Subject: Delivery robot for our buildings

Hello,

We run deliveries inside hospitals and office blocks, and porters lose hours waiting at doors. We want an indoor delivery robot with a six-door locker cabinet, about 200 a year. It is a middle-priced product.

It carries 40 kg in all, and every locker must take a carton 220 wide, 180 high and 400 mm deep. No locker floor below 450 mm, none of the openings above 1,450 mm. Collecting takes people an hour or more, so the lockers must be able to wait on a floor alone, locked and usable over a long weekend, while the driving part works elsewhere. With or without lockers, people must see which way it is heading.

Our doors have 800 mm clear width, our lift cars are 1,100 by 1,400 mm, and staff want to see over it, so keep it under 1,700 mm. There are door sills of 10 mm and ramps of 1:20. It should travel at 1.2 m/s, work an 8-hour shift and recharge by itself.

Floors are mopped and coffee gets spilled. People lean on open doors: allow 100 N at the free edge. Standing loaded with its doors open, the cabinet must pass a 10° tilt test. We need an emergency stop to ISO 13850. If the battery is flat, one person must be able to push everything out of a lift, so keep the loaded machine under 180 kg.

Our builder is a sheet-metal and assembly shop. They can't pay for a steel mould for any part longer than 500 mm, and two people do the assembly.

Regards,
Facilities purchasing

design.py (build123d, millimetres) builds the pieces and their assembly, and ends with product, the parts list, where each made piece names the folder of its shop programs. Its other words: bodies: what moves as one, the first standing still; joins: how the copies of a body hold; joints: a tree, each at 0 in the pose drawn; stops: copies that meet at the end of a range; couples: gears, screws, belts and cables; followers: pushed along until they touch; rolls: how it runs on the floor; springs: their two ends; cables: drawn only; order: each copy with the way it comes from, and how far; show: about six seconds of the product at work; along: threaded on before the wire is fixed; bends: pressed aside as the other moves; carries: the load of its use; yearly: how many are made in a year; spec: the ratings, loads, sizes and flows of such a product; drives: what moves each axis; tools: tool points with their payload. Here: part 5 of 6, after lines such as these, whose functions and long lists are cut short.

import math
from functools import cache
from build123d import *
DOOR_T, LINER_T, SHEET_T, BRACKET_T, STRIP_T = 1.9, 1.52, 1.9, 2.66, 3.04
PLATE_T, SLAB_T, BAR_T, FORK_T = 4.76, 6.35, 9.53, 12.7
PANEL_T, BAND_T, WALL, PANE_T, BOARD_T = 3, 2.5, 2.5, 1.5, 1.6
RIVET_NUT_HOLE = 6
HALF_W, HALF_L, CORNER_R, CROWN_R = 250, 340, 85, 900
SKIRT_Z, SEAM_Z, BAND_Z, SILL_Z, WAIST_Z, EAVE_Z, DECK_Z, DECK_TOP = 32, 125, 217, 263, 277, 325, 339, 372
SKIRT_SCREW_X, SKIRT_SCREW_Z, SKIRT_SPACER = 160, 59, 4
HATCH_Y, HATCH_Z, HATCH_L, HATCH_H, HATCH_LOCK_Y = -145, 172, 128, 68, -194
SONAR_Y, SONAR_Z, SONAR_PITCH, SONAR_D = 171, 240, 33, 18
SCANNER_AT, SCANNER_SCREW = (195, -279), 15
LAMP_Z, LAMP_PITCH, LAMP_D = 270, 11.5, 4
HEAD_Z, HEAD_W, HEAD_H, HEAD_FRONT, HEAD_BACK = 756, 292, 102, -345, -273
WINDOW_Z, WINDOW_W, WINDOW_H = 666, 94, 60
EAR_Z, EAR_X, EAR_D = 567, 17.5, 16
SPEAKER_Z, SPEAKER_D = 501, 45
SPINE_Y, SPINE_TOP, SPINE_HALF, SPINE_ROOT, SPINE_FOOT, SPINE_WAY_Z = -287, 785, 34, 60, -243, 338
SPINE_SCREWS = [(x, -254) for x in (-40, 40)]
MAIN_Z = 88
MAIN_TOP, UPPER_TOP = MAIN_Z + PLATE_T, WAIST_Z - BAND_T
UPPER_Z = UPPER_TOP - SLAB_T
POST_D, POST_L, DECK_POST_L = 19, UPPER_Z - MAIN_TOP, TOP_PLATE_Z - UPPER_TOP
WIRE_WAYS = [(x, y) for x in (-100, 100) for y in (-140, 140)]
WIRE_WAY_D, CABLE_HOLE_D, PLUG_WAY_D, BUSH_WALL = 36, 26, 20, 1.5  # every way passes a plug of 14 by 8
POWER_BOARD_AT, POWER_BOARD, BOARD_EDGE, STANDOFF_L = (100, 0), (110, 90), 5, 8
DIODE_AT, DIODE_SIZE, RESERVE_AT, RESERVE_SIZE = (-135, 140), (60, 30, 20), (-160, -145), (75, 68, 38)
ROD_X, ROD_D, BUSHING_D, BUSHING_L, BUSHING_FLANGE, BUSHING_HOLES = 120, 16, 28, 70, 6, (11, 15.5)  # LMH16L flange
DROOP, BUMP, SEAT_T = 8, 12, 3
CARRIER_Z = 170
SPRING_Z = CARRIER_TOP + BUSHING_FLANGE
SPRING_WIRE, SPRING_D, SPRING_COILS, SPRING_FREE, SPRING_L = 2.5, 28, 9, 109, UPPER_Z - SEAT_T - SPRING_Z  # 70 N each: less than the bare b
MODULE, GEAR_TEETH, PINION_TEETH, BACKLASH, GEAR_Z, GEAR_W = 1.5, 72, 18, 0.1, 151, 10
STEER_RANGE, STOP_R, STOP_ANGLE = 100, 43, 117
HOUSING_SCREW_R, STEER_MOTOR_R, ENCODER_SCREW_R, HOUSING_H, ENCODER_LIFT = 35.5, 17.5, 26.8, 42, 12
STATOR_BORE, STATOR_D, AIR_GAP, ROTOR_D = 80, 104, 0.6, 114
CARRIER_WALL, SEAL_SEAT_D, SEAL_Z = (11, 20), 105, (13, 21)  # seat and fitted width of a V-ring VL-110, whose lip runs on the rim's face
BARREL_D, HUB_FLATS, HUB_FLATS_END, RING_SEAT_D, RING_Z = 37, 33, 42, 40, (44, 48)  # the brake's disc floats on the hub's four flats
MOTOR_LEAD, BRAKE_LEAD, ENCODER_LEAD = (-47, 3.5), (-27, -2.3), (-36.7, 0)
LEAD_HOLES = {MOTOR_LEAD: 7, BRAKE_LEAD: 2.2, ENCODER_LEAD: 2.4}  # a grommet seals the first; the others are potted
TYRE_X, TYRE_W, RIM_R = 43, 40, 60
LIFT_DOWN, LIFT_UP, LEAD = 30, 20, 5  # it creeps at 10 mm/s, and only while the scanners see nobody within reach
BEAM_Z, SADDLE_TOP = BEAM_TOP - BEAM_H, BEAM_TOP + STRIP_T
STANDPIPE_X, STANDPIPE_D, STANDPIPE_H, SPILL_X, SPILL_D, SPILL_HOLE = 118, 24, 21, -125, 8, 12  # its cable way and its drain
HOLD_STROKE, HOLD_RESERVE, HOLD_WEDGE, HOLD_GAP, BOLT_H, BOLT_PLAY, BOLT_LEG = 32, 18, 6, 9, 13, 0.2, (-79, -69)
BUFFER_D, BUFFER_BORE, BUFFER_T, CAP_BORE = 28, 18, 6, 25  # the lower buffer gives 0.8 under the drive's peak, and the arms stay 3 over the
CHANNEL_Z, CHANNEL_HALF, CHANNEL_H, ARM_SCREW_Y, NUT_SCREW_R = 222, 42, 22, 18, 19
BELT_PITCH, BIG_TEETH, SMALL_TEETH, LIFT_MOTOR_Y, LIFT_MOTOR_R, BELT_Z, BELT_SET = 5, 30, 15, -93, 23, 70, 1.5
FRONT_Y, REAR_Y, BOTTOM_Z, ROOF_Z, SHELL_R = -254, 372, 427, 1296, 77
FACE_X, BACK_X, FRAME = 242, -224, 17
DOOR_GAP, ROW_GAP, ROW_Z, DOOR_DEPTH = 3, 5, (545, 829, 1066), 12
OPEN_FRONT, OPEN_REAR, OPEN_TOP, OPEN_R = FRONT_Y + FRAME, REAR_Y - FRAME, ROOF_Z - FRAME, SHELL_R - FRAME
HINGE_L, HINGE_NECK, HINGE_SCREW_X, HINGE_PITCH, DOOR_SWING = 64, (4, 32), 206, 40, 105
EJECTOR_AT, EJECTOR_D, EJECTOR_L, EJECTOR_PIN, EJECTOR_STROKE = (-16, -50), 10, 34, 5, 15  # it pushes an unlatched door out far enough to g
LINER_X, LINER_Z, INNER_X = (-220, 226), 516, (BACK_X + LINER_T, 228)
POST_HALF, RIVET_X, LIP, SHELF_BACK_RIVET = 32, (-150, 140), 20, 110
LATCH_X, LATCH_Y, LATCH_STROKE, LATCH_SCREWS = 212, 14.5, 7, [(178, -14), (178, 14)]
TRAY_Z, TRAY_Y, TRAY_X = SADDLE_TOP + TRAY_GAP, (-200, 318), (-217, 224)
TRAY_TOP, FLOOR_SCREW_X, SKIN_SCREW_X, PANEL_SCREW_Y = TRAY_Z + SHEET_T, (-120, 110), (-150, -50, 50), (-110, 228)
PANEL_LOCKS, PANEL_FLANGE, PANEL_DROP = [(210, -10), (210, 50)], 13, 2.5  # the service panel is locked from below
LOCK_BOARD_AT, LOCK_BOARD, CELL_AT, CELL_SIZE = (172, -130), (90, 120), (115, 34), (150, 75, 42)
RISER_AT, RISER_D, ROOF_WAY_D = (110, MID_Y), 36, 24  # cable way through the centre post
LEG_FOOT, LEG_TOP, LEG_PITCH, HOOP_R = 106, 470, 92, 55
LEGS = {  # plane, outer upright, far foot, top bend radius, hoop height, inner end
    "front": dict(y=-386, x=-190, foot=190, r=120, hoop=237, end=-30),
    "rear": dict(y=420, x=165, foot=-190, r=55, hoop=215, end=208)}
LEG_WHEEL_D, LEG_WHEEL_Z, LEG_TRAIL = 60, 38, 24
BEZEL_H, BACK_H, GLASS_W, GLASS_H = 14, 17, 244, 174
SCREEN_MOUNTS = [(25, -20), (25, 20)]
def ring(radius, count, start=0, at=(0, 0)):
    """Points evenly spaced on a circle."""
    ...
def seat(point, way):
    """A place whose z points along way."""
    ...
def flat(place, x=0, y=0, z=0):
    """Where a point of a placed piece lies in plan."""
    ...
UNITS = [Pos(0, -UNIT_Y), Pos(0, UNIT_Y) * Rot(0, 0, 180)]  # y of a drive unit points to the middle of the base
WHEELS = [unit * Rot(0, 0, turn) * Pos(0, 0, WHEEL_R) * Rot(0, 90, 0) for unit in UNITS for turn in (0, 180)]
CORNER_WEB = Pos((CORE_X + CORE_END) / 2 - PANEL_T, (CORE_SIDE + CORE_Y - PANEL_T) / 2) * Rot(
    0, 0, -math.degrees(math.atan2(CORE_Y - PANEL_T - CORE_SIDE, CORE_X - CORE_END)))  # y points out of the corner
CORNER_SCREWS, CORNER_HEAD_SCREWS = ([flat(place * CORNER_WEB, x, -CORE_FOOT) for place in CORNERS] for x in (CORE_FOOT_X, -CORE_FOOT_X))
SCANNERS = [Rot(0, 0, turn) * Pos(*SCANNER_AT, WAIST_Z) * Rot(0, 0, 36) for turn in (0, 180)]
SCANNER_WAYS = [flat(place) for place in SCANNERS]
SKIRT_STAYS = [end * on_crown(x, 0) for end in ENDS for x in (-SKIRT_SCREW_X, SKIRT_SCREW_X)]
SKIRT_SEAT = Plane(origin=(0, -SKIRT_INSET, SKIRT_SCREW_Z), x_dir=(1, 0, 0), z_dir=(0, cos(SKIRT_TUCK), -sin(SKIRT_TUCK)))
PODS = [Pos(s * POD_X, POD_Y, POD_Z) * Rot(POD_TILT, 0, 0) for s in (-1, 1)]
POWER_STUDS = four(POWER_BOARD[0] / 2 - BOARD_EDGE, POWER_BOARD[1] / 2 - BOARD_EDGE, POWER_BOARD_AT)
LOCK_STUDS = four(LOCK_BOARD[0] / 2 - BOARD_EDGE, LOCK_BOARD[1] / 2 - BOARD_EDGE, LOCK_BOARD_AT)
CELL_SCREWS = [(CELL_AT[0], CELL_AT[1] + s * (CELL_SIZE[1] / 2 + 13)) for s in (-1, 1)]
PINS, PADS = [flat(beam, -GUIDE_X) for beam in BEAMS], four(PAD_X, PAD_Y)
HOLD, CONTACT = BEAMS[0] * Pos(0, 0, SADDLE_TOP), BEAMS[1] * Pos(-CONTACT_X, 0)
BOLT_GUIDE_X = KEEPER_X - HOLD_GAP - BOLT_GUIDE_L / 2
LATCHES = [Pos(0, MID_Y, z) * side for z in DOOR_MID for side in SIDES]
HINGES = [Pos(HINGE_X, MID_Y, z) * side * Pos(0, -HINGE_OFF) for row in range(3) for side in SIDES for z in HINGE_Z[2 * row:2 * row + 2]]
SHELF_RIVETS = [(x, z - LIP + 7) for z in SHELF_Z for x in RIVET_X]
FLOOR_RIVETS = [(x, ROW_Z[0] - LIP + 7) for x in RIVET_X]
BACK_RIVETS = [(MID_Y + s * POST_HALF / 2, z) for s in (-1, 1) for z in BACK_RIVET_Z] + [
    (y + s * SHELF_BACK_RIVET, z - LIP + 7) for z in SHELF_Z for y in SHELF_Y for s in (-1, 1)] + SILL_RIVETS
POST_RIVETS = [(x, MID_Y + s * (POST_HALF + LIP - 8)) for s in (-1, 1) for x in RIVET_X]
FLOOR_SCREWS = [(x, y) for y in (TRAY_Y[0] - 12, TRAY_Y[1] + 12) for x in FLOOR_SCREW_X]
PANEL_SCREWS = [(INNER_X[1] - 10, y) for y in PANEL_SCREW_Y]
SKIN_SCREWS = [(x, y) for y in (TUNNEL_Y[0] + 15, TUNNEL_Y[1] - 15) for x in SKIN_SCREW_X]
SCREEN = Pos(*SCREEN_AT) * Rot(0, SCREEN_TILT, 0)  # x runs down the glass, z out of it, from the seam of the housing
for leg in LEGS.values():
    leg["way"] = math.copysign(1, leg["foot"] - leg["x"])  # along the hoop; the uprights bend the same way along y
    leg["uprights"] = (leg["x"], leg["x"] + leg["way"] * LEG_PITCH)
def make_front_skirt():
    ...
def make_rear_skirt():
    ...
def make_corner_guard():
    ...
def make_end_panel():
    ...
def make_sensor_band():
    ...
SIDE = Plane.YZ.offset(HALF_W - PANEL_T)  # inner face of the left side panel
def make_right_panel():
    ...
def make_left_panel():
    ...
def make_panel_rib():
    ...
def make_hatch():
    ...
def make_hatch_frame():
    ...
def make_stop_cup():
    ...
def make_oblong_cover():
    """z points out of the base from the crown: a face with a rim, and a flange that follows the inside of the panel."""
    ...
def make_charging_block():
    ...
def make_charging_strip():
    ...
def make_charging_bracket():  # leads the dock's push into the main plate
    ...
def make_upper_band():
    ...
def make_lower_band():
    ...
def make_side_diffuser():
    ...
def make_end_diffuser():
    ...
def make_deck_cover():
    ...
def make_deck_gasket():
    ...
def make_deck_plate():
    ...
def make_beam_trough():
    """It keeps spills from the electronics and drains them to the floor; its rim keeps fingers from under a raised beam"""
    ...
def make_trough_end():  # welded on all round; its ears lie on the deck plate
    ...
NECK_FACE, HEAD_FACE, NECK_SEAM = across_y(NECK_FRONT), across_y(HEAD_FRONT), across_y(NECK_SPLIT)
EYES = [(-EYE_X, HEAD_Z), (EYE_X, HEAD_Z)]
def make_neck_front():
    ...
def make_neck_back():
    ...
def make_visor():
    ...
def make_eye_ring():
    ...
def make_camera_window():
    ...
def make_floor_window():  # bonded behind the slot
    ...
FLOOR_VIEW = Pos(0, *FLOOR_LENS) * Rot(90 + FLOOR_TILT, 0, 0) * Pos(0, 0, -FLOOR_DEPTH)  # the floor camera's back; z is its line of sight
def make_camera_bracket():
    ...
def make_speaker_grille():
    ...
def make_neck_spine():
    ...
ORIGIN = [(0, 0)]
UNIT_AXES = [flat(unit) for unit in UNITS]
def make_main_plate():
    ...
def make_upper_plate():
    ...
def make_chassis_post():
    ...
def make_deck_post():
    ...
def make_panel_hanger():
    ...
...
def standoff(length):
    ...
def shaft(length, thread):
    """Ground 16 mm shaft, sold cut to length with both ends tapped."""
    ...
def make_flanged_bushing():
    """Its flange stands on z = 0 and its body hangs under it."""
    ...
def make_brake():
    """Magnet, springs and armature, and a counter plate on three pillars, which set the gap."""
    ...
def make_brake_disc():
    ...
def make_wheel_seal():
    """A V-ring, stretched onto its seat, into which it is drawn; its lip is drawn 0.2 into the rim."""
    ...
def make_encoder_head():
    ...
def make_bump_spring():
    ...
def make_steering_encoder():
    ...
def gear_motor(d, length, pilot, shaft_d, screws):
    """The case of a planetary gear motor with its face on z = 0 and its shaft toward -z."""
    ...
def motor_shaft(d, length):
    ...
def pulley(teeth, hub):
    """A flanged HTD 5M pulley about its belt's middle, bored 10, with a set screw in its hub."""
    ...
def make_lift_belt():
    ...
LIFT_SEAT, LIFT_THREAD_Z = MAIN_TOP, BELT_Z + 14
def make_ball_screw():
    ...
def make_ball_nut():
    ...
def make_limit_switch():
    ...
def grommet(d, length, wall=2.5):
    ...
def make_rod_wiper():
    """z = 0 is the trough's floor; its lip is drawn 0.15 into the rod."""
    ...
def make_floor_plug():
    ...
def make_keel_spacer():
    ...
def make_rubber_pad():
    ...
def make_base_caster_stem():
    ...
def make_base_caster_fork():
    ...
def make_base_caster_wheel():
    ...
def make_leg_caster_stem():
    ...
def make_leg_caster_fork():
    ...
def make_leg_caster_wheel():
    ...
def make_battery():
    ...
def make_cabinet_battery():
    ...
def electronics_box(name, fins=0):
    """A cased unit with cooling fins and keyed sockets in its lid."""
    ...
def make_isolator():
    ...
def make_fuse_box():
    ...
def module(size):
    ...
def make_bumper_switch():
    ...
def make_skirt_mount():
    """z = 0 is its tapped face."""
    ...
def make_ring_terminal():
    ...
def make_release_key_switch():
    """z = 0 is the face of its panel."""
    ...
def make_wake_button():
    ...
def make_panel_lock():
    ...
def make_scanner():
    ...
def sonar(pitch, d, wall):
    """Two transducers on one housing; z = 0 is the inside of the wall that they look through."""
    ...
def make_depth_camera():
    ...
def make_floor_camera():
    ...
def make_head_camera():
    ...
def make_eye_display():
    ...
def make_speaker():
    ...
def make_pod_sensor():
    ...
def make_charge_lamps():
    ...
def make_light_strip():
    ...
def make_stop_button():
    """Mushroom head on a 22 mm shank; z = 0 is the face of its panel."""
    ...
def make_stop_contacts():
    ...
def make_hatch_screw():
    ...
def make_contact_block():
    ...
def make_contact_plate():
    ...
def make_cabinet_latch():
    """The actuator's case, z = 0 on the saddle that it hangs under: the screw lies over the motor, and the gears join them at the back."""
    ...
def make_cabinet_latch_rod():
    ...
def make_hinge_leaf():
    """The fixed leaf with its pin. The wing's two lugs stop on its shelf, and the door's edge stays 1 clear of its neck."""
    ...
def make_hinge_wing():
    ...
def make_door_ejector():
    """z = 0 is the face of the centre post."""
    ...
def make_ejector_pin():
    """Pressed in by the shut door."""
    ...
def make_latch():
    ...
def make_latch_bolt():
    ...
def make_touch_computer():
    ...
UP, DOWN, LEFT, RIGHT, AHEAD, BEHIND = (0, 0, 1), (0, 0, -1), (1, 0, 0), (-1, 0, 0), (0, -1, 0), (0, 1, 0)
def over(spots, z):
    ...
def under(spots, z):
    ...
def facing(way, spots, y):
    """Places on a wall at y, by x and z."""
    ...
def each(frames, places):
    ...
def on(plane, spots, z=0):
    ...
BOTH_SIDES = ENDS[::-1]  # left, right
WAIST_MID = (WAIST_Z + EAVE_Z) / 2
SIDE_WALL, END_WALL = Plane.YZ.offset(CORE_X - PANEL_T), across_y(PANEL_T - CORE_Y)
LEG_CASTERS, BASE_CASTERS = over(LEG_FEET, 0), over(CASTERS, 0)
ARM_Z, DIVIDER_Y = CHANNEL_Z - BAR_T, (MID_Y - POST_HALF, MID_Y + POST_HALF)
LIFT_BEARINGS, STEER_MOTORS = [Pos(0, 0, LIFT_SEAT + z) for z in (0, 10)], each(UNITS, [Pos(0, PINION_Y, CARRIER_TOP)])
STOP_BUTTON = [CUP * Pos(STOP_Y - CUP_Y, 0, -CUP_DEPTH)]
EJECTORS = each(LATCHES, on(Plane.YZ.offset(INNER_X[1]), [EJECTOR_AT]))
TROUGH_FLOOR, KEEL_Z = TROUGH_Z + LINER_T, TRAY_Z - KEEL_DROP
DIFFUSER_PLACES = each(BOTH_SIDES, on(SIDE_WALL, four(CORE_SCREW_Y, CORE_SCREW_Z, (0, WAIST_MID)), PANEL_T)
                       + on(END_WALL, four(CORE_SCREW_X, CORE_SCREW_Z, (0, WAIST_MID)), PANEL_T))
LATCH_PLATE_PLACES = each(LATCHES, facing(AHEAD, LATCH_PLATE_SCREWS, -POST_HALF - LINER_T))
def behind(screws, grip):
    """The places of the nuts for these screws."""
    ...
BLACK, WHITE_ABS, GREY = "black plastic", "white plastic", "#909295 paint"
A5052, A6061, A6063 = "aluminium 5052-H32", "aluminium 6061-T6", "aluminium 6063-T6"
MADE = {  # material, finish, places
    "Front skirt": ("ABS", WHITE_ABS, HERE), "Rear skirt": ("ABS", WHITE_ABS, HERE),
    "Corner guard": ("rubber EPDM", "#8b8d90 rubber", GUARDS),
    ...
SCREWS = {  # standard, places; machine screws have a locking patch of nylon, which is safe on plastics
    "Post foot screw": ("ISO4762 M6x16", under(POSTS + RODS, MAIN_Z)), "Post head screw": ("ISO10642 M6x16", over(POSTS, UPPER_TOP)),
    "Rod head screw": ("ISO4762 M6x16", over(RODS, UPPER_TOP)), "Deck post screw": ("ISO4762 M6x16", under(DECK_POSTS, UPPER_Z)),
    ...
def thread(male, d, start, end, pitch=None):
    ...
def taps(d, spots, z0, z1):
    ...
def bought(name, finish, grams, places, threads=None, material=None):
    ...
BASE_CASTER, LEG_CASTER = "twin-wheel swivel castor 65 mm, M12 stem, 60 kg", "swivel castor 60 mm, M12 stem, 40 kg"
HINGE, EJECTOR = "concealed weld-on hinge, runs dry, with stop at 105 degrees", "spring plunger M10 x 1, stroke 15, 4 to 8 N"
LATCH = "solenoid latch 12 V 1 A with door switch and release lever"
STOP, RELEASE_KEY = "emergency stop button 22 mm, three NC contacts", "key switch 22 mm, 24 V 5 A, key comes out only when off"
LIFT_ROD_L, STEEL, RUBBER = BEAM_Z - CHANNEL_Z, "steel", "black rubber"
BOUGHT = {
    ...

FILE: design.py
    "Standoff": bought("hexagon standoff M3 x 8, male and female", "brass", 2, over(POWER_STUDS, UPPER_TOP) + over(LOCK_STUDS, TRAY_TOP),
                       [thread(True, 3, (0, 0, 0), (0, 0, -6)), *taps(3, ORIGIN, STANDOFF_L, 2)]),
    "Laser scanner": bought("2D laser scanner 270 degrees with field switching outputs, 24 V 3 W", "#1c1c1e plastic", 130, SCANNERS, taps(3, ring(SCANNER_SCREW, 2), 0, 8)),
    "Side sonar": bought("ultrasonic sensor pair 5 V", "#303032 plastic", 25, each(BOTH_SIDES, on(SIDE, [(-SONAR_Y, SONAR_Z), (SONAR_Y, SONAR_Z)]))),
    "Neck sonar": bought("ultrasonic sensor pair 5 V, 16 mm", BLACK, 18, on(NECK_FACE, [(0, EAR_Z)], -WALL)),
    "Depth camera": bought("depth camera USB 5 V", BLACK, 140, facing(AHEAD, [(0, WINDOW_Z)], SPINE_Y), taps(4, ring(11, 2), 0, 8)),
    "Floor camera": bought("infrared stereo camera USB 5 V", BLACK, 75, [FLOOR_VIEW], taps(4, ring(11, 2), 0, 8)),
    "Head camera": bought("colour camera with USB hub 5 V", BLACK, 60, facing(AHEAD, [(0, HEAD_Z)], SPINE_Y), taps(4, ring(11, 2), 0, 8)),
    "Eye display": bought("round LCD module 2.4 inch 5 V", "#0c3a3e plastic", 35, on(HEAD_FACE, EYES)),
    "Speaker": bought("loudspeaker 50 mm 8 ohm 3 W", BLACK, 55, on(NECK_FACE, [(0, SPEAKER_Z)], -WALL)),
    "Pod sensor": bought("upward infrared distance sensor 5 V", "#85878a plastic", 8, PODS),
    "Charge lamps": bought("four-lamp LED charge indicator 5 V", "#58f070 plastic", 6, [Pos(0, -HALF_L, LAMP_Z)]),
    "Light strip": bought("LED strip 24 V 2 W", WHITE_ABS, 6, each(BOTH_SIDES, on(SIDE_WALL, [(0, WAIST_MID)]) + on(END_WALL, [(0, WAIST_MID)]))),
    "Stop button": bought(STOP, "#e02a2a plastic", 30, STOP_BUTTON, [thread(True, 22, (0, 0, 0), (0, 0, -9), 1)]),
    "Stop contacts": bought(STOP, BLACK, 35, STOP_BUTTON, [thread(False, 22, (0, 0, -2), (0, 0, -12), 1)]),
    "Hatch screw": bought("captive panel screw M5", "nickel", 5, on(SIDE, [(HATCH_LOCK_Y, HATCH_Z)], PANEL_T), [thread(True, 5, (0, 0, 0), (0, 0, -9))]),
    "Skirt spacer": bought("nylon spacer 9 x 4.3 x 4", WHITE_ABS, 0.3, each(SKIRT_STAYS, [SKIRT_SEAT.offset(-PANEL_T - SKIRT_SPACER).location]), material="PA6"),
    "Rivet": bought("RIVET 4x3.04", None, None,
                    facing(AHEAD, FLOOR_RIVETS + SHELF_RIVETS, OPEN_FRONT) + facing(BEHIND, FLOOR_RIVETS + SHELF_RIVETS, OPEN_REAR)
                    + over(POST_RIVETS, LINER_TOP) + under(POST_RIVETS, FLOOR_Z)
                    + facing(AHEAD, SHELF_RIVETS, DIVIDER_Y[0] - LINER_T) + facing(BEHIND, SHELF_RIVETS, DIVIDER_Y[1] + LINER_T)),
    "Back rivet": bought("RIVET 4x3.04", None, None, [seat((BACK_X, y, z), RIGHT) for y, z in BACK_RIVETS]),
    "Panel lock": bought("locking screw M6 x 9 with tubular key", "nickel", 12, under(PANEL_LOCKS, TRAY_Z - SHEET_T), [thread(True, 6, (0, 0, 0), (0, 0, -9))]),
    "Wake button": bought("flush piezo push button 30 mm, 12 V", WHITE_ABS, 15, [WAKE.location]),
    "Screen mount nut": bought("ISO10511 M4", None, None, each([SCREEN], under(SCREEN_MOUNTS, -BACK_H - WALL))),
    "Wire way grommet": bought("rubber grommet 36 x 31", RUBBER, 4, under(WIRE_WAYS, UPPER_TOP) + under([RISER_AT], ROW_Z[0]), material="rubber"),
    "Cable grommet": bought("rubber grommet 26 x 21", RUBBER, 3, under(UNIT_AXES, UPPER_TOP) + facing(AHEAD, [(0, SPINE_WAY_Z)], SPINE_Y + SLAB_T), material="rubber"),
    "Scanner grommet": bought("rubber grommet 20 x 17", RUBBER, 1, over(SCANNER_WAYS, UPPER_Z), material="rubber"),
    "Tray grommet": bought("rubber grommet 20 x 17, short", RUBBER, 1, under([flat(CONTACT)], TRAY_TOP), material="rubber"),
    "Roof grommet": bought("rubber grommet 24 x 19", RUBBER, 1, [Pos(*RISER_AT, z) * Rot(180, 0, 0) for z in (ROOF_Z, LINER_TOP)], material="rubber"),
    "Hinge leaf": bought(HINGE, "stainless steel", 100, HINGES, material="stainless steel 304"), "Hinge wing": bought(HINGE, "aluminium", 36, HINGES, material=A5052),
    "Door ejector": bought(EJECTOR, "zinc steel", 16, EJECTORS, [thread(True, EJECTOR_D, (0, 0, 0), (0, 0, -EJECTOR_L), 1)]),
    "Ejector pin": bought(EJECTOR, WHITE_ABS, 1, EJECTORS), "Ejector nut": bought("ISO4035 M10x1", None, None, behind(EJECTORS, LINER_T)),
    "Latch": bought(LATCH, "zinc steel", 130, LATCHES, [thread(False, 4, (x, -POST_HALF, z), (x, 9 - POST_HALF, z)) for x, z in LATCH_SCREWS]),
    "Latch bolt": bought(LATCH, STEEL, 4, LATCHES),
    "Door buffer": bought("self-adhesive rubber buffer 10 x 12", RUBBER, 1, each(LATCHES, on(Plane.YZ.offset(INNER_X[1]), [(-16, 50)])), material="rubber"),
    "Cabinet battery": bought("LiFePO4 battery pack 12.8 V 6 Ah with charger, protection board and thermistor", "#2f6fc0 plastic", 750, over([CELL_AT], TRAY_TOP)),
    "Touch computer": bought("touch panel computer 10.1 inch 12 V 8 W with radio", "#101012 plastic", 850, [SCREEN]),
    "Leg caster stem": bought(LEG_CASTER, "#dcdde0 paint", 90, LEG_CASTERS, [thread(True, 12, (0, 0, LEG_FOOT), (0, 0, LEG_FOOT + 18))]),
    "Leg caster fork": bought(LEG_CASTER, "#dcdde0 paint", 90, LEG_CASTERS),
    "Leg caster wheel": bought(LEG_CASTER, "#28292b rubber", 70, each(LEG_CASTERS, [Pos(LEG_TRAIL, 0, LEG_WHEEL_Z) * Rot(90, 0, 0)])),
}
CLINCHED = {  # self-clinching nuts: thread, places
    "Stay nut": (4, behind(SCREWS["Skirt screw"][1], 0.1 + PANEL_T + SKIRT_SPACER + BRACKET_T)), "Diffuser nut": (3, behind(DIFFUSER_PLACES, PANEL_T + SHEET_T)),
    "Corner nut": (4, under(CORNER_HEAD_SCREWS, EAVE_Z - SHEET_T)), "Hatch nut": (5, behind(BOUGHT["Hatch screw"][1], PANEL_T + BRACKET_T)),
    "Spine nut": (6, under(SPINE_SCREWS, UPPER_Z)), "Standoff nut": (3, under(LOCK_STUDS, TRAY_Z)),
    "Tray nut": (4, under(FLOOR_SCREWS, FLOOR_Z - SHEET_T) + over(SKIN_SCREWS, TRAY_TOP) + under(CELL_SCREWS, TRAY_Z)),
    "Service panel nut": (4, under(PANEL_SCREWS, FLOOR_Z - SHEET_T)), "Panel lock nut": (6, over(PANEL_LOCKS, TRAY_TOP)),
    "Latch plate nut": (4, behind(LATCH_PLATE_PLACES, 2 * LINER_T))}
BOUGHT.update({name: bought(f"CLINCH M{d}", None, None, places) for name, (d, places) in CLINCHED.items()})
PLACES = {name: entry[-1] for table in (MADE, SCREWS, BOUGHT) for name, entry in table.items()}


def placed(name, piece=None):
    """All copies of a piece; a screw needs only its name."""
    piece = piece or screw(SCREWS[name][0])
    return [place * piece for place in PLACES[name]]


if __name__ == "__main__":
    assembly = Compound(children=[
        *placed("Front skirt", make_front_skirt()),  # Front skirt
        *placed("Rear skirt", make_rear_skirt()),  # Rear skirt
        *placed("Corner guard", make_corner_guard()),  # Corner guard
        *placed("End panel", make_end_panel()),  # End panel
        *placed("Left panel", make_left_panel()),  # Left panel
        *placed("Right panel", make_right_panel()),  # Right panel
        *placed("Panel rib", make_panel_rib()),  # Panel rib
        *placed("Hatch", make_hatch()),  # Hatch
        *placed("Hatch frame", make_hatch_frame()),  # Hatch frame
        *placed("Stop cup", make_stop_cup()),  # Stop cup
        *placed("Oblong cover", make_oblong_cover()),  # Oblong cover
        *placed("Charging block", make_charging_block()),  # Charging block
        *placed("Charging strip", make_charging_strip()),  # Charging strip
        *placed("Charging bracket", make_charging_bracket()),  # Charging bracket
        *placed("Sensor band", make_sensor_band()),  # Sensor band
        *placed("Lower band", make_lower_band()),  # Lower band
        *placed("Upper band", make_upper_band()),  # Upper band
        *placed("Side diffuser", make_side_diffuser()),  # Side diffuser
        *placed("End diffuser", make_end_diffuser()),  # End diffuser
        *placed("Waist corner", make_waist_corner()),  # Waist corner
        *placed("Deck cover", make_deck_cover()),  # Deck cover
        *placed("Deck gasket", make_deck_gasket()),  # Deck gasket
        *placed("Deck plate", make_deck_plate()),  # Deck plate
        *placed("Beam trough", make_beam_trough()),  # Beam trough
        *placed("Trough end", make_trough_end()),  # Trough end

        *placed("Neck front", make_neck_front()),  # Neck front
        *placed("Neck back", make_neck_back()),  # Neck back
        *placed("Neck spine", make_neck_spine()),  # Neck spine
        *placed("Visor", make_visor()),  # Visor
        *placed("Eye ring", make_eye_ring()),  # Eye ring
        *placed("Camera window", make_camera_window()),  # Camera window
        *placed("Floor window", make_floor_window()),  # Floor window
        *placed("Camera bracket", make_camera_bracket()),  # Camera bracket
        *placed("Speaker grille", make_speaker_grille()),  # Speaker grille
        *placed("Main plate", make_main_plate()),  # Main plate
        *placed("Upper plate", make_upper_plate()),  # Upper plate
        *placed("Chassis post", make_chassis_post()),  # Chassis post
        *placed("Deck post", make_deck_post()),  # Deck post
        *placed("Panel hanger", make_panel_hanger()),  # Panel hanger
        *placed("Skirt stay", make_skirt_stay()),  # Skirt stay
        *placed("Battery strap", make_battery_strap()),  # Battery strap
        *placed("Power board", make_power_board()),  # Power board
        *placed("Carrier plate", make_carrier_plate()),  # Carrier plate
        *placed("Spring guide", make_spring_guide()),  # Spring guide
        *placed("Suspension spring", make_suspension_spring()),  # Suspension spring
        *placed("Steering housing", make_steering_housing()),  # Steering housing
        *placed("Steering spindle", make_steering_spindle()),  # Steering spindle
        *placed("Steering spacer", make_steering_spacer()),  # Steering spacer
        *placed("Steering gear", make_steering_gear()),  # Steering gear
        *placed("Steering pinion", make_steering_pinion()),  # Steering pinion
        *placed("Wheel fork", make_wheel_fork()),  # Wheel fork
        *placed("Wheel axle", make_wheel_axle()),  # Wheel axle
        *placed("Stator carrier", make_stator_carrier()),  # Stator carrier
        *placed("Wheel hub", make_wheel_hub()),  # Wheel hub
        *placed("Wheel rim", make_wheel_rim()),  # Wheel rim
        *placed("Stator spacer", make_stator_spacer()),  # Stator spacer
        *placed("Hub spacer", make_hub_spacer()),  # Hub spacer
        *placed("Tyre", make_tyre()),  # Tyre
        *placed("Lift block", make_lift_block()),  # Lift block
        *placed("Bearing cap", make_bearing_cap()),  # Bearing cap
        *placed("Lift stop", make_lift_stop()),  # Lift stop
        *placed("Lift channel", make_lift_channel()),  # Lift channel
        *placed("Lift arm", make_lift_arm()),  # Lift arm
        *placed("Switch bracket", make_switch_bracket()),  # Switch bracket
        *placed("Lift beam", make_lift_beam()),  # Lift beam
        *placed("Beam cap", make_beam_cap()),  # Beam cap
        *placed("Beam nose", make_beam_nose()),  # Beam nose
        *placed("Saddle strip", make_saddle_strip()),  # Saddle strip
        *placed("Latch saddle", make_latch_saddle()),  # Latch saddle
        *placed("Cabinet latch bolt", make_cabinet_latch_bolt()),  # Cabinet latch bolt
        *placed("Bolt guide", make_bolt_guide()),  # Bolt guide
        *placed("Locating pin", make_locating_pin()),  # Locating pin
        *placed("Cabinet keeper", make_cabinet_keeper()),  # Cabinet keeper
        *placed("Keeper rib", make_keeper_rib()),  # Keeper rib
        *placed("Docking keel", make_docking_keel()),  # Docking keel
        *placed("Cabinet tray", make_cabinet_tray()),  # Cabinet tray
        *placed("Leg bracket", make_leg_bracket()),  # Leg bracket
        *placed("Cell strap", make_cell_strap()),  # Cell strap
        *placed("Lock board", make_lock_board()),  # Lock board
        *placed("Liner", make_liner()),  # Liner
        *placed("Locker floor", make_locker_floor()),  # Locker floor
        *placed("Front divider", make_front_divider()),  # Front divider
        *placed("Rear divider", make_rear_divider()),  # Rear divider
        *placed("Latch plate", make_latch_plate()),  # Latch plate
        *placed("Shelf", make_shelf()),  # Shelf
        *placed("Cabinet shell", make_cabinet_shell()),  # Cabinet shell
        *placed("Door surround", make_door_surround()),  # Door surround
        *placed("Back surround", make_back_surround()),  # Back surround
        *placed("Back panel", make_back_panel()),  # Back panel
        *placed("Service panel", make_service_panel()),  # Service panel
        *placed("Guide peg", make_guide_peg()),  # Guide peg
        *placed("Lower door", make_lower_door()),  # Lower door
        *placed("Middle door", make_middle_door()),  # Middle door
        *placed("Top front door", make_top_front_door()),  # Top front door
        *placed("Top rear door", make_top_rear_door()),  # Top rear door
        *placed("Striker", make_striker()),  # Striker
        *placed("Screen bezel", make_screen_bezel()),  # Screen bezel
        *placed("Screen back", make_screen_back()),  # Screen back
        *placed("Screen stand", make_screen_stand()),  # Screen stand
        *placed("Front long upright", make_front_long_upright()),  # Front long upright
        *placed("Front short upright", make_front_short_upright()),  # Front short upright
        *placed("Front hoop", make_front_hoop()),  # Front hoop
        *placed("Rear long upright", make_rear_long_upright()),  # Rear long upright
        *placed("Rear short upright", make_rear_short_upright()),  # Rear short upright
        *placed("Rear hoop", make_rear_hoop()),  # Rear hoop
        *placed("Front rung", make_front_rung()),  # Front rung
        *placed("Rear rung", make_rear_rung()),  # Rear rung
        *placed("Rear rail", make_rear_rail()),  # Rear rail
        *placed("Low bar", make_low_bar()),  # Low bar
        *placed("Tube plug", make_tube_plug()),  # Tube plug
        *placed("Post foot screw"),  # Post foot screw
        *placed("Post head screw"),  # Post head screw
        *placed("Rod head screw"),  # Rod head screw
        *placed("Deck post screw"),  # Deck post screw
        *placed("Deck plate screw"),  # Deck plate screw
        *placed("Hanger screw"),  # Hanger screw
        *placed("Stay screw"),  # Stay screw
        *placed("Skirt screw"),  # Skirt screw
        *placed("Side panel screw"),  # Side panel screw
        *placed("Corner foot screw"),  # Corner foot screw
        *placed("Corner head screw"),  # Corner head screw
        *placed("Diffuser screw"),  # Diffuser screw
        *placed("Module screw"),  # Module screw
        *placed("Bumper switch screw"),  # Bumper switch screw
        *placed("Scanner screw"),  # Scanner screw
        *placed("Box screw"),  # Box screw
        *placed("Board screw"),  # Board screw
        *placed("Strap screw"),  # Strap screw
        *placed("Isolator screw"),  # Isolator screw
        *placed("Switch bracket screw"),  # Switch bracket screw
        *placed("Strip screw"),  # Strip screw
        *placed("Terminal screw"),  # Terminal screw
        *placed("Charging block screw"),  # Charging block screw
        *placed("Charging bracket screw"),  # Charging bracket screw
        *placed("Floor camera screw"),  # Floor camera screw
        *placed("Camera bracket screw"),  # Camera bracket screw
        *placed("Spine screw"),  # Spine screw
        *placed("Camera screw"),  # Camera screw
        *placed("Neck back screw"),  # Neck back screw
        *placed("Neck seam screw"),  # Neck seam screw
        *placed("Bushing screw"),  # Bushing screw
        *placed("Guide screw"),  # Guide screw
        *placed("Housing screw"),  # Housing screw
        *placed("Steering motor screw"),  # Steering motor screw
        *placed("Encoder screw"),  # Encoder screw
        *placed("Stop screw"),  # Stop screw
        *placed("Stop dog"),  # Stop dog
        *placed("Fork screw"),  # Fork screw
        *placed("Pinion set screw"),  # Pinion set screw
        *placed("Hub screw"),  # Hub screw
        *placed("Brake screw"),  # Brake screw
        *placed("Block screw"),  # Block screw
        *placed("Cap screw"),  # Cap screw
        *placed("Lift motor screw"),  # Lift motor screw
        *placed("Ball nut screw"),  # Ball nut screw
        *placed("Pulley set screw"),  # Pulley set screw
        *placed("Arm screw"),  # Arm screw
        *placed("Lift rod screw"),  # Lift rod screw
        *placed("Beam screw"),  # Beam screw
        *placed("Pin screw"),  # Pin screw
        *placed("Saddle screw"),  # Saddle screw
        *placed("Cabinet latch screw"),  # Cabinet latch screw
        *placed("Latch rod screw"),  # Latch rod screw
        *placed("Bolt guide screw"),  # Bolt guide screw
        *placed("Keeper screw"),  # Keeper screw
        *placed("Keel screw"),  # Keel screw
        *placed("Keel spacer screw"),  # Keel spacer screw
        *placed("Contact block screw"),  # Contact block screw
        *placed("Contact plate screw"),  # Contact plate screw
        *placed("Pad screw"),  # Pad screw
        *placed("Floor screw"),  # Floor screw
        *placed("Service panel screw"),  # Service panel screw
        *placed("Shell screw"),  # Shell screw
        *placed("Guide peg screw"),  # Guide peg screw
        *placed("Surround screw"),  # Surround screw
        *placed("Hinge screw"),  # Hinge screw
        *placed("Latch screw"),  # Latch screw
        *placed("Latch plate screw"),  # Latch plate screw
        *placed("Leg bolt"),  # Leg bolt
        *placed("Stand screw"),  # Stand screw
        *placed("Screen mount screw"),  # Screen mount screw
        *placed("Screen seam screw"),  # Screen seam screw
        *placed("Stator", sleeve(STATOR_BORE, STATOR_D, 25, 49)),  # Stator
        *placed("Rotor", sleeve(STATOR_D + 2 * AIR_GAP, ROTOR_D, 27, 47)),  # Rotor
        *placed("Brake", make_brake()),  # Brake
        *placed("Brake disc", make_brake_disc()),  # Brake disc
        *placed("Wheel seal", make_wheel_seal()),  # Wheel seal
        *placed("Motor lead grommet", grommet(LEAD_HOLES[MOTOR_LEAD], CARRIER_WALL[1] - CARRIER_WALL[0], 1.3)),  # Motor lead grommet
        *placed("Wheel encoder head", make_encoder_head()),  # Wheel encoder head
        *placed("Wheel encoder ring", sleeve(RING_SEAT_D + 0.05, 54.4, *RING_Z)),  # Wheel encoder ring
        *placed("Wheel bearing inner", bearing("6902", False)),  # Wheel bearing inner
        *placed("Wheel bearing outer", bearing("6902", True)),  # Wheel bearing outer
        *placed("Axle nut", lock_nut(15, 21, 24, 8.6)),  # Axle nut
        *placed("Carrier dowel", sleeve(0, 5, 0, 30)),  # Carrier dowel
        *placed("Fork dowel", sleeve(0, 4, 0, 20)),  # Fork dowel
        *placed("Steering bearing inner", bearing("6005", False)),  # Steering bearing inner
        *placed("Steering bearing outer", bearing("6005", True)),  # Steering bearing outer
        *placed("Spindle nut", lock_nut(25, 33, 39, 10.5)),  # Spindle nut
        *placed("Encoder standoff", standoff(ENCODER_LIFT)),  # Encoder standoff
        *placed("Steering encoder", make_steering_encoder()),  # Steering encoder
        *placed("Steering encoder ring", sleeve(20.05, 30, 0, 16)),  # Steering encoder ring
        *placed("Steering motor", gear_motor(42, 76, 25, 8, STEER_MOTOR_R)),  # Steering motor
        *placed("Steering motor shaft", motor_shaft(8, 25)),  # Steering motor shaft
        *placed("Suspension rod", shaft(POST_L, 6)),  # Suspension rod
        *placed("Suspension bushing", make_flanged_bushing()),  # Suspension bushing
        *placed("Droop buffer", sleeve(ROD_D - 0.4, 28, 0, SPRING_Z - BUSHING_L - DROOP - MAIN_TOP)),  # Droop buffer
        *placed("Bump spring", make_bump_spring()),  # Bump spring
        *placed("Base caster stem", make_base_caster_stem()),  # Base caster stem
        *placed("Base caster fork", make_base_caster_fork()),  # Base caster fork
        *placed("Base caster wheel", make_base_caster_wheel()),  # Base caster wheel
        *placed("Caster nut", nylon_nut(12, 18, 10.8, 14.4)),  # Caster nut
        *placed("Ball screw", make_ball_screw()),  # Ball screw
        *placed("Ball nut", make_ball_nut()),  # Ball nut
        *placed("Lift bearing inner", bearing("7201", False)),  # Lift bearing inner
        *placed("Lift bearing outer", bearing("7201", True)),  # Lift bearing outer
        *placed("Ball screw lock nut", lock_nut(12, 18, 21, 7.6)),  # Ball screw lock nut
        *placed("Lift motor", gear_motor(57, 140, 30, 10, LIFT_MOTOR_R)),  # Lift motor
        *placed("Lift motor shaft", motor_shaft(10, 29)),  # Lift motor shaft
        *placed("Screw pulley", pulley(BIG_TEETH, 24)),  # Screw pulley
        *placed("Motor pulley", pulley(SMALL_TEETH, 22)),  # Motor pulley
        *placed("Lift belt", make_lift_belt()),  # Lift belt
        *placed("Lower lift buffer", sleeve(BUFFER_BORE, BUFFER_D, 0, BUFFER_T)),  # Lower lift buffer
        *placed("Upper lift buffer", sleeve(ROD_D - 0.4, 26, 0, UPPER_Z - BUSHING_FLANGE - LIFT_UP - CHANNEL_Z)),  # Upper lift buffer
        *placed("Lift rod", shaft(LIFT_ROD_L, 8)),  # Lift rod
        *placed("Lift bushing", make_flanged_bushing()),  # Lift bushing
        *placed("Limit switch", make_limit_switch()),  # Limit switch
        *placed("Rubber pad", make_rubber_pad()),  # Rubber pad
        *placed("Cabinet latch", make_cabinet_latch()),  # Cabinet latch
        *placed("Cabinet latch rod", make_cabinet_latch_rod()),  # Cabinet latch rod
        *placed("Keel spacer", make_keel_spacer()),  # Keel spacer
        *placed("Floor plug", make_floor_plug()),  # Floor plug
        *placed("Rod wiper", make_rod_wiper()),  # Rod wiper
        *placed("Cable standpipe", grommet(STANDPIPE_D, STANDPIPE_H, 2)),  # Cable standpipe
        *placed("Drain grommet", grommet(SPILL_HOLE, LINER_T, 2.1)),  # Drain grommet
        *placed("Drain tube", sleeve(SPILL_D - 2, SPILL_D, MAIN_Z - 10, TROUGH_FLOOR)),  # Drain tube
        *placed("Beam rivet nut", sleeve(4, RIVET_NUT_HOLE, -10, 0)),  # Beam rivet nut
        *placed("Contact block", make_contact_block()),  # Contact block
        *placed("Contact plate", make_contact_plate()),  # Contact plate
        *placed("Battery", make_battery()),  # Battery
        *placed("Isolator", make_isolator()),  # Isolator
        *placed("Fuse box", make_fuse_box()),  # Fuse box
        *placed("Reserve battery", module(RESERVE_SIZE)),  # Reserve battery
        *placed("Release key switch", make_release_key_switch()),  # Release key switch
        *placed("Release switch nut", nut(22, 27, 4)),  # Release switch nut
        *placed("Ring terminal", make_ring_terminal()),  # Ring terminal
        *placed("Terminal washer", sleeve(4.3, 9, 0, 0.5)),  # Terminal washer
        *placed("Bumper switch", make_bumper_switch()),  # Bumper switch
        *placed("Skirt mount", make_skirt_mount()),  # Skirt mount
        *placed("Charge guard", module(DIODE_SIZE)),  # Charge guard
        *placed("Wheel driver", electronics_box("Wheel driver", 7)),  # Wheel driver
        *placed("Servo driver", electronics_box("Servo driver", 3)),  # Servo driver
        *placed("Contactor", electronics_box("Contactor")),  # Contactor
        *placed("Computer", electronics_box("Computer", 11)),  # Computer
        *placed("Standoff", standoff(STANDOFF_L)),  # Standoff
        *placed("Laser scanner", make_scanner()),  # Laser scanner
        *placed("Side sonar", sonar(SONAR_PITCH, SONAR_D, PANEL_T)),  # Side sonar
        *placed("Neck sonar", sonar(2 * EAR_X, EAR_D, WALL)),  # Neck sonar
        *placed("Depth camera", make_depth_camera()),  # Depth camera
        *placed("Floor camera", make_floor_camera()),  # Floor camera
        *placed("Head camera", make_head_camera()),  # Head camera
        *placed("Eye display", make_eye_display()),  # Eye display
        *placed("Speaker", make_speaker()),  # Speaker
        *placed("Pod sensor", make_pod_sensor()),  # Pod sensor
        *placed("Charge lamps", make_charge_lamps()),  # Charge lamps
        *placed("Light strip", make_light_strip()),  # Light strip
        *placed("Stop button", make_stop_button()),  # Stop button
        *placed("Stop contacts", make_stop_contacts()),  # Stop contacts
        *placed("Hatch screw", make_hatch_screw()),  # Hatch screw
        *placed("Skirt spacer", sleeve(4.3, 9, 0, SKIRT_SPACER)),  # Skirt spacer
        *placed("Rivet", make_rivet()),  # Rivet
        *placed("Back rivet", make_rivet()),  # Back rivet
        *placed("Panel lock", make_panel_lock()),  # Panel lock
        *placed("Wake button", make_wake_button()),  # Wake button
        *placed("Screen mount nut", nylon_nut(4, 7, 3.2, 5)),  # Screen mount nut
        *placed("Wire way grommet", grommet(WIRE_WAY_D, SLAB_T)),  # Wire way grommet
        *placed("Cable grommet", grommet(CABLE_HOLE_D, SLAB_T)),  # Cable grommet
        *placed("Scanner grommet", grommet(PLUG_WAY_D, SLAB_T, BUSH_WALL)),  # Scanner grommet
        *placed("Tray grommet", grommet(PLUG_WAY_D, SHEET_T, BUSH_WALL)),  # Tray grommet
        *placed("Roof grommet", grommet(ROOF_WAY_D, 5)),  # Roof grommet
        *placed("Hinge leaf", make_hinge_leaf()),  # Hinge leaf
        *placed("Hinge wing", make_hinge_wing()),  # Hinge wing
        *placed("Door ejector", make_door_ejector()),  # Door ejector
        *placed("Ejector pin", make_ejector_pin()),  # Ejector pin
        *placed("Ejector nut", nut(10, 16, 5)),  # Ejector nut
        *placed("Latch", make_latch()),  # Latch
        *placed("Latch bolt", make_latch_bolt()),  # Latch bolt
        *placed("Door buffer", sleeve(0, 10, 0, FACE_X - DOOR_T - INNER_X[1])),  # Door buffer
        *placed("Cabinet battery", make_cabinet_battery()),  # Cabinet battery
        *placed("Touch computer", make_touch_computer()),  # Touch computer
        *placed("Leg caster stem", make_leg_caster_stem()),  # Leg caster stem
        *placed("Leg caster fork", make_leg_caster_fork()),  # Leg caster fork
        *placed("Leg caster wheel", make_leg_caster_wheel()),  # Leg caster wheel
        *placed("Stay nut", clinch_nut(4)),  # Stay nut
        *placed("Diffuser nut", clinch_nut(3)),  # Diffuser nut
        *placed("Corner nut", clinch_nut(4)),  # Corner nut
        *placed("Hatch nut", clinch_nut(5)),  # Hatch nut
        *placed("Spine nut", clinch_nut(6)),  # Spine nut
        *placed("Standoff nut", clinch_nut(3)),  # Standoff nut
        *placed("Tray nut", clinch_nut(4)),  # Tray nut
        *placed("Service panel nut", clinch_nut(4)),  # Service panel nut
        *placed("Panel lock nut", clinch_nut(6)),  # Panel lock nut
        *placed("Latch plate nut", clinch_nut(4)),  # Latch plate nut
    ])


# ================================================================ the product
def named(*names, share=(0, 1)):
    """The copies of these pieces; share (k, n) takes the k-th of n equal lots of each."""
    k, n = share
    return [f"{name}-{i + 1}" for name in names for i in range(k * len(PLACES[name]) // n, (k + 1) * len(PLACES[name]) // n)]


def place_of(copy):
    name, _, number = copy.rpartition("-")
    return PLACES[name][int(number) - 1]


def spot(place, *point):
    return [round(v, 3) for v in (place * Pos(*point)).position]


def axis(place, *way):
    return [round(a - b, 5) for a, b in zip((place * Pos(*(way or UP))).position, place.position)]


def pairs(first, second, how):
    """Joins each copy of the longer list to its share of the shorter one."""
    count = max(len(first), len(second))
    return [[first[k * len(first) // count], second[k * len(second) // count], how] for k in range(count)]


def joined(first, second, how):
    return pairs(named(first), named(second), how)


UNIT_NAMES, WHEEL_NAMES = ["front", "rear"], ["front left", "front right", "rear right", "rear left"]
DOORS = named("Lower door", "Middle door", "Top front door", "Top rear door")
DOOR_NUMBERS = [5, 6, 3, 4, 1, 2]
LEG_TUBES = {end: named(*(f"{end.title()} {tube}" for tube in ("long upright", "short upright", "hoop"))) for end in LEGS}
RUNGS = named("Front rung", "Rear rung")
CABINET = named(
    "Cabinet tray", "Tray nut", "Tray grommet", "Standoff nut", "Leg bracket", "Cabinet keeper", "Rubber pad", "Pad screw", "Locating pin", "Pin screw",
    "Latch plate", "Latch plate screw", "Latch plate nut", "Panel lock nut", "Service panel nut", "Cell strap", "Cabinet battery", "Lock board", "Contact plate", "Contact plate screw",
    "Liner", "Locker floor", "Front divider", "Rear divider", "Shelf", "Rivet", "Floor screw", "Latch", "Latch screw", "Door buffer", "Hinge leaf",
    "Hinge screw", "Cabinet shell", "Roof grommet", "Shell screw", "Door surround", "Back surround", "Surround screw", "Back panel", "Back rivet", "Service panel",
    "Service panel screw", "Screen stand", "Stand screw", "Screen back", "Screen mount screw", "Screen mount nut", "Screen bezel", "Screen seam screw", "Touch computer",
    "Panel lock", "Wake button", "Guide peg", "Guide peg screw", "Door ejector", "Ejector nut",
    "Keeper rib", "Keeper screw", "Floor plug", "Docking keel", "Keel spacer", "Keel screw", "Keel spacer screw",
    "Front rung", "Rear rung", "Rear rail", "Low bar", "Tube plug", "Leg bolt", "Leg caster stem") + LEG_TUBES["front"] + LEG_TUBES["rear"] + named(
    "Standoff", "Board screw", share=(1, 2)) + named("Strap screw", share=(2, 3)) + named("Wire way grommet")[4:]

SET_DOWN = LEG_WHEEL_D / 2 - LEG_WHEEL_Z  # the lift at which the cabinet stands on its casters
PARKED = LIFT_DOWN + SET_DOWN  # the gap over the beams when the lift goes on down to its end
bodies = {"base": named("Main plate"), "cabinet": CABINET,
          "lift": named("Lift channel", "Lift arm", "Arm screw", "Ball nut", "Ball nut screw", "Lift rod", "Lift rod screw", "Upper lift buffer",
                        "Lift beam", "Beam screw", "Beam cap", "Beam nose", "Beam rivet nut", "Saddle strip", "Latch saddle", "Saddle screw",
                        "Cabinet latch", "Cabinet latch screw", "Bolt guide", "Bolt guide screw", "Contact block", "Contact block screw"),
          "hold bolt": named("Cabinet latch bolt", "Cabinet latch rod", "Latch rod screw"),
          "lift screw": named("Ball screw", "Lift bearing inner", "Ball screw lock nut", "Screw pulley") + ["Pulley set screw-1"],
          "lift motor": named("Lift motor shaft", "Motor pulley") + ["Pulley set screw-2"]}
joints = [{"name": "lift", "type": "slide", "on": "base", "moves": "lift", "at": [0, 0, CHANNEL_Z], "axis": UP, "range": [-LIFT_DOWN, LIFT_UP]},
          {"name": "lift screw", "type": "hinge", "on": "base", "moves": "lift screw", "at": [0, 0, LIFT_SEAT], "axis": UP},
          {"name": "lift motor", "type": "hinge", "on": "base", "moves": "lift motor", "at": [0, LIFT_MOTOR_Y, MAIN_TOP], "axis": UP},
          {"name": "hold bolt", "type": "slide", "on": "lift", "moves": "hold bolt", "at": spot(HOLD, BOLT_GUIDE_X, 0, BOLT_H / 2), "axis": RIGHT,
           "range": [-HOLD_RESERVE, HOLD_STROKE]},  # it goes on past 0 only as far as the pads sink
          {"name": "cabinet", "type": "slide", "on": "lift", "moves": "cabinet", "at": [*PINS[0], SADDLE_TOP], "axis": UP, "range": [0, PARKED],
           "after": {"hold bolt": HOLD_STROKE}, "lifts_off": True}]
couples = [{"follows": "lift screw", "drive": "lift", "ratio": -360 / LEAD, "between": ["Ball screw-1", "Ball nut-1"], "unit": True},
           {"follows": "lift motor", "drive": "lift screw", "between": ["Motor pulley-1", "Screw pulley-1"], "belt": "Lift belt-1"}]
drives = [{"joint": "lift", "by": ["Lift motor-1", "Lift motor shaft-1"], "rated": 1200, "peak": 2400, "speed": 10, "brake": True},
          {"joint": "hold bolt", "by": named("Cabinet latch", "Cabinet latch rod"), "rated": 200, "peak": 300, "speed": 5, "brake": True}]
stops = [{"joint": "lift", "at": -LIFT_DOWN, "between": ["Ball nut-1", "Lower lift buffer-1"]},
         {"joint": "lift", "at": LIFT_UP, "between": ["Upper lift buffer-1", "Lift bushing-1"]}]
springs, rolling, followers = [], [], []


def hinge(name, carrier, copies, place, way=UP, **more):
    bodies[name] = copies
    joints.append({"name": name, "type": "hinge", "on": carrier, "moves": name, "at": spot(place, 0, 0, 0), "axis": list(way), **more})


for k, (end, unit) in enumerate(zip(UNIT_NAMES, UNITS)):
    lot, carrier, steering = dict(share=(k, 2)), f"{end} suspension", f"{end} steering"
    bodies[carrier] = named("Carrier plate", "Suspension bushing", "Bushing screw", "Steering housing", "Housing screw", "Steering bearing outer",
                            "Steering motor", "Steering motor screw", "Steering encoder", "Encoder standoff", "Encoder screw", "Stop screw", "Bump spring", **lot)
    joints.append({"name": carrier, "type": "slide", "on": "base", "moves": carrier, "at": spot(unit, 0, 0, CARRIER_Z), "axis": UP, "range": [-DROOP, BUMP]})
    stops += [{"joint": carrier, "at": at, "between": [f"Suspension bushing-{2 * k + 1}", f"{stop}-{2 * k + 1}"]} for at, stop in ((-DROOP, "Droop buffer"), (BUMP, "Spring guide"))]
    springs += [{"copy": copy, "from": ["base", spot(place_of(copy), 0, 0, SPRING_L)], "to": [carrier, spot(place_of(copy), 0, 0, 0)]} for copy in named("Suspension spring", **lot)]
    hinge(steering, carrier, named("Steering spindle", "Steering gear", "Stop dog", "Fork screw", "Fork dowel", "Steering bearing inner", "Steering spacer", "Spindle nut",
                                   "Steering encoder ring", "Wheel fork", "Wheel axle", "Carrier dowel", "Stator carrier", "Stator", "Brake", "Brake screw",
                                   "Wheel seal", "Motor lead grommet", "Wheel encoder head", "Stator spacer", "Hub spacer", "Wheel bearing inner", "Axle nut", **lot),
          unit * Pos(0, 0, CARRIER_Z), range=[-STEER_RANGE, STEER_RANGE])
    hinge(f"{end} pinion", carrier, named("Steering pinion", "Pinion set screw", "Steering motor shaft", **lot), STEER_MOTORS[k])
    couples.append({"follows": f"{end} pinion", "drive": steering, "ratio": -GEAR_TEETH / PINION_TEETH, "between": named("Steering pinion", "Steering gear", **lot)})
    drives.append({"joint": steering, "by": named("Steering motor", "Steering motor shaft", **lot), "rated": 8, "peak": 16, "speed": 90, "brake": False})
for k, (name, wheel) in enumerate(zip(WHEEL_NAMES, WHEELS)):
    lot = dict(share=(k, 4))
    hinge(f"{name} wheel", f"{UNIT_NAMES[k // 2]} steering", named("Wheel rim", "Tyre", "Rotor", "Wheel hub", "Hub screw", "Wheel bearing outer", "Brake disc",
                                                                 "Wheel encoder ring", **lot), wheel * Pos(0, 0, TYRE_X), LEFT)
    drives.append({"joint": f"{name} wheel", "by": named("Stator", "Rotor", **lot), "rated": 4, "peak": 10, "speed": 980, "brake": True})
    rolling.append([f"{name} wheel", f"Tyre-{k + 1}"])
    for kind, carrier, way in (("Base", "base", LEFT), ("Leg", "cabinet", BEHIND)):
        swivel = f"{kind.lower()} caster {k + 1}"
        hinge(swivel, carrier, named(f"{kind} caster fork", **lot), PLACES[f"{kind} caster fork"][k] * Pos(0, 0, 76))
        hinge(f"{swivel} wheel", swivel, named(f"{kind} caster wheel", **lot), PLACES[f"{kind} caster wheel"][k], way)
rolling += [[f"base caster {k} wheel", f"Base caster wheel-{k}"] for k in (1, 2, 3, 4)]
for k, number in enumerate(DOOR_NUMBERS):
    lot, bolt, ejector, way = dict(share=(k, 6)), f"bolt {number}", f"ejector {number}", axis(LATCHES[k])
    bodies[bolt] = named("Latch bolt", **lot)
    joints.append({"name": bolt, "type": "slide", "on": "cabinet", "moves": bolt, "at": spot(LATCHES[k], LATCH_X, -LATCH_Y, 0), "axis": way, "range": [0, LATCH_STROKE]})
    drives.append({"joint": bolt, "by": named("Latch", "Latch bolt", **lot), "rated": 5, "peak": 10, "speed": 100, "brake": False})
    hinge(f"door {number}", "cabinet", [DOORS[k], *named("Striker", "Hinge wing", **lot)], HINGES[2 * k], [-v for v in way],
          range=[0, DOOR_SWING], after={bolt: LATCH_STROKE}, holds_by="hand")
    stops += [{"joint": f"door {number}", "at": 0, "between": [DOORS[k], f"Door buffer-{k + 1}"]},
              {"joint": f"door {number}", "at": DOOR_SWING, "between": [f"Hinge {half}-{2 * k + 1}" for half in ("wing", "leaf")]}]
    bodies[ejector] = named("Ejector pin", **lot)
    joints.append({"name": ejector, "type": "slide", "on": "cabinet", "moves": ejector, "at": spot(EJECTORS[k], 0, 0, 0), "axis": LEFT, "range": [0, EJECTOR_STROKE]})
    followers.append({"joint": ejector, "between": [f"Ejector pin-{k + 1}", DOORS[k]], "toward": 1})

DIVIDERS = named("Front divider", "Rear divider")
NUT_SHEETS = {  # the sheet that each clinch nut is pressed into, before the sheet is fitted
    "Stay nut": named("Skirt stay"), "Corner nut": named("Waist corner"), "Hatch nut": named("Hatch frame"), "Spine nut": named("Upper plate"),
    "Diffuser nut": [min(named("Waist corner"), key=lambda corner: math.dist(flat(place), flat(place_of(corner) * CORNER_WEB))) for place in DIFFUSER_PLACES],
    "Standoff nut": named("Cabinet tray"), "Tray nut": named("Cabinet tray"), "Service panel nut": named("Service panel"),
    "Panel lock nut": named("Cabinet tray"), "Latch plate nut": DIVIDERS * 3}
joins = [
    # adhesive: retaining compound under metal rings, rubber adhesive under rubber, solvent cement from ABS to ABS, tape or acrylic adhesive elsewhere
    *joined("Tyre", "Wheel rim", "glue"), *joined("Rotor", "Wheel rim", "glue"), *joined("Stator", "Stator carrier", "glue"),
    *joined("Wheel encoder head", "Stator carrier", "glue"), *joined("Wheel encoder ring", "Wheel hub", "glue"),
    *joined("Wheel bearing outer", "Wheel hub", "press"), *joined("Carrier dowel", "Wheel fork", "press"), *joined("Fork dowel", "Steering spindle", "press"),
    *joined("Steering bearing outer", "Steering housing", "press"), *joined("Steering encoder ring", "Steering spindle", "glue"),
    *joined("Wheel seal", "Stator carrier", "press"), *joined("Motor lead grommet", "Stator carrier", "press"), *joined("Floor plug", "Locker floor", "press"),
    *(join for name in ("Rod wiper", "Cable standpipe", "Drain grommet") for join in joined(name, "Beam trough", "press")), *joined("Drain tube", "Drain grommet", "press"),
    *joined("Beam trough", "Deck plate", "glue"), *joined("Trough end", "Deck plate", "glue"),  # with a bead of sealant all round
    *joined("Tray grommet", "Cabinet tray", "press"), *joined("Scanner grommet", "Upper plate", "press"),
    *pairs(named("Wire way grommet"), named("Upper plate") * 4 + named("Locker floor"), "press"),
    *pairs(named("Cable grommet"), named("Upper plate", "Upper plate", "Neck spine"), "press"),
    *pairs(named("Panel rib"), named("Left panel", "Right panel"), "glue"), *pairs(named("Roof grommet"), named("Cabinet shell", "Liner"), "press"),
    *joined("Droop buffer", "Suspension rod", "press"), *joined("Upper lift buffer", "Lift rod", "press"),
    *joined("Lift stop", "Bearing cap", "glue"), *joined("Lower lift buffer", "Lift stop", "glue"),
    *joined("Beam cap", "Lift beam", "glue"), *joined("Beam nose", "Lift beam", "glue"), *joined("Wake button", "Cabinet shell", "glue"),
    *pairs(named("Corner guard"), named("Front skirt", "Rear skirt"), "glue"), *joined("Front skirt", "Rear skirt", "glue"),
    *joined("Skirt spacer", "Skirt stay", "glue"), *pairs(named("Panel hanger", share=(1, 2)), named("End panel"), "glue"),
    *pairs(named("Panel hanger", share=(0, 2)), named("Sensor band"), "glue"), *joined("Oblong cover", "End panel", "glue"),
    *pairs(named("Side sonar"), [f"Sensor band-{k}" for k in (1, 2, 2, 1)], "glue"),
    *joined("Hatch frame", "Left panel", "glue"), *joined("Stop cup", "Left panel", "glue"), *joined("Charge lamps", "Lower band", "glue"),
    *pairs(named("Light strip"), ["Side diffuser-1", "End diffuser-1", "Side diffuser-2", "End diffuser-2"], "glue"), *joined("Pod sensor", "Deck cover", "glue"),
    *pairs(named("Visor", "Eye ring", "Eye display", "Camera window", "Floor window", "Neck sonar", "Speaker", "Speaker grille"), named("Neck front"), "glue"),
    *joined("Touch computer", "Screen bezel", "glue"), *pairs(named("Door buffer"), named("Front divider", "Rear divider") * 3, "glue"),
    # clinch nuts; the rivet nuts are upset in their holes
    *(join for nuts, sheets in NUT_SHEETS.items() for join in pairs(named(nuts), sheets, "press")),
    *pairs(named("Beam rivet nut"), [f"Lift beam-{k}" for k in (1, 2, 1) for _ in range(4)], "press"),
    # spot welds in the sheet, MIG welds round the tubes and along the rib, TIG welds round the troughs' ends
    *joined("Keeper rib", "Cabinet tray", "weld"), ["Keeper rib-1", "Leg bracket-1", "weld"], *joined("Trough end", "Beam trough", "weld"),
    *joined("Leg bracket", "Cabinet tray", "weld"), *pairs(named("Striker"), DOORS, "weld"), *pairs(named("Hinge wing"), DOORS, "weld"),
    *([a, b, "weld"] for k, (long, short, hoop) in enumerate(LEG_TUBES.values())
      for a, b in ((hoop, long), (short, hoop), (RUNGS[k], long), (RUNGS[k], short))),
    *pairs(named("Low bar"), LEG_TUBES["rear"][::2], "weld"), *pairs(RUNGS[2:], LEG_TUBES["rear"][:2], "weld"), *joined("Rear rail", "Rear short upright", "weld"),
    *pairs(named("Tube plug"), [*LEG_TUBES["front"][::2], *LEG_TUBES["rear"][::2], *LEG_TUBES["front"][:2], *LEG_TUBES["rear"][:2]], "weld"),
]


# ---------------------------------------------------------------- order of assembly
def put(copies, way, travel):
    return {"put": copies, "from": list(way), "travel": travel}

def fit(copies, travel=30, way=1):
    """Steps that bring these copies in along their own z, as screws come."""
    ways = {}
    for copy in copies:
        ways.setdefault(tuple(way * v + 0 for v in axis(place_of(copy))), []).append(copy)
    return [put(lot, direction, travel) for direction, lot in ways.items()]


def group(name, first, *steps):
    return {"group": name, "steps": [{"put": first}, *steps]}


def clinched(*sheets):
    """These sheets as groups, each with its clinch nuts."""
    return [f"@{sheet.lower()}" for sheet in sheets]


def clinch_steps():
    nuts = {}
    for name, sheets in NUT_SHEETS.items():
        for copy, sheet, _ in pairs(named(name), sheets, "press"):
            nuts.setdefault(sheet, []).append(copy)
    return [group(sheet.lower(), [sheet], *fit(copies, 6)) for sheet, copies in nuts.items()]


def wheel_steps(k):
    lot, out, inward = dict(share=(k, 4)), axis(WHEELS[k]), axis(WHEELS[k], *DOWN)
    rings = lambda n: [f"Wheel bearing {ring}-{2 * k + n}" for ring in ("inner", "outer")]
    return [
        group(f"stator {k + 1}", named("Stator carrier", **lot), put(named("Wheel seal", **lot), out, 40), put(named("Motor lead grommet", **lot), out, 40),
              put(named("Stator", **lot), out, 40), put(named("Brake", "Brake disc", **lot), out, 40), *fit(named("Brake screw", **lot)), put(named("Wheel encoder head", **lot), out, 20)),
        group(f"hub {k + 1}", named("Wheel hub", **lot), put(rings(2), out, 20), put(named("Hub spacer", **lot), inward, 40), put(rings(1), inward, 20),
              put(named("Wheel encoder ring", **lot), inward, 30)),
        group(f"wheel {k + 1}", named("Wheel rim", **lot), put(named("Tyre", **lot), out, 50), put(named("Rotor", **lot), inward, 40),
              put([f"@hub {k + 1}"], inward, 50), *fit(named("Hub screw", **lot)))]
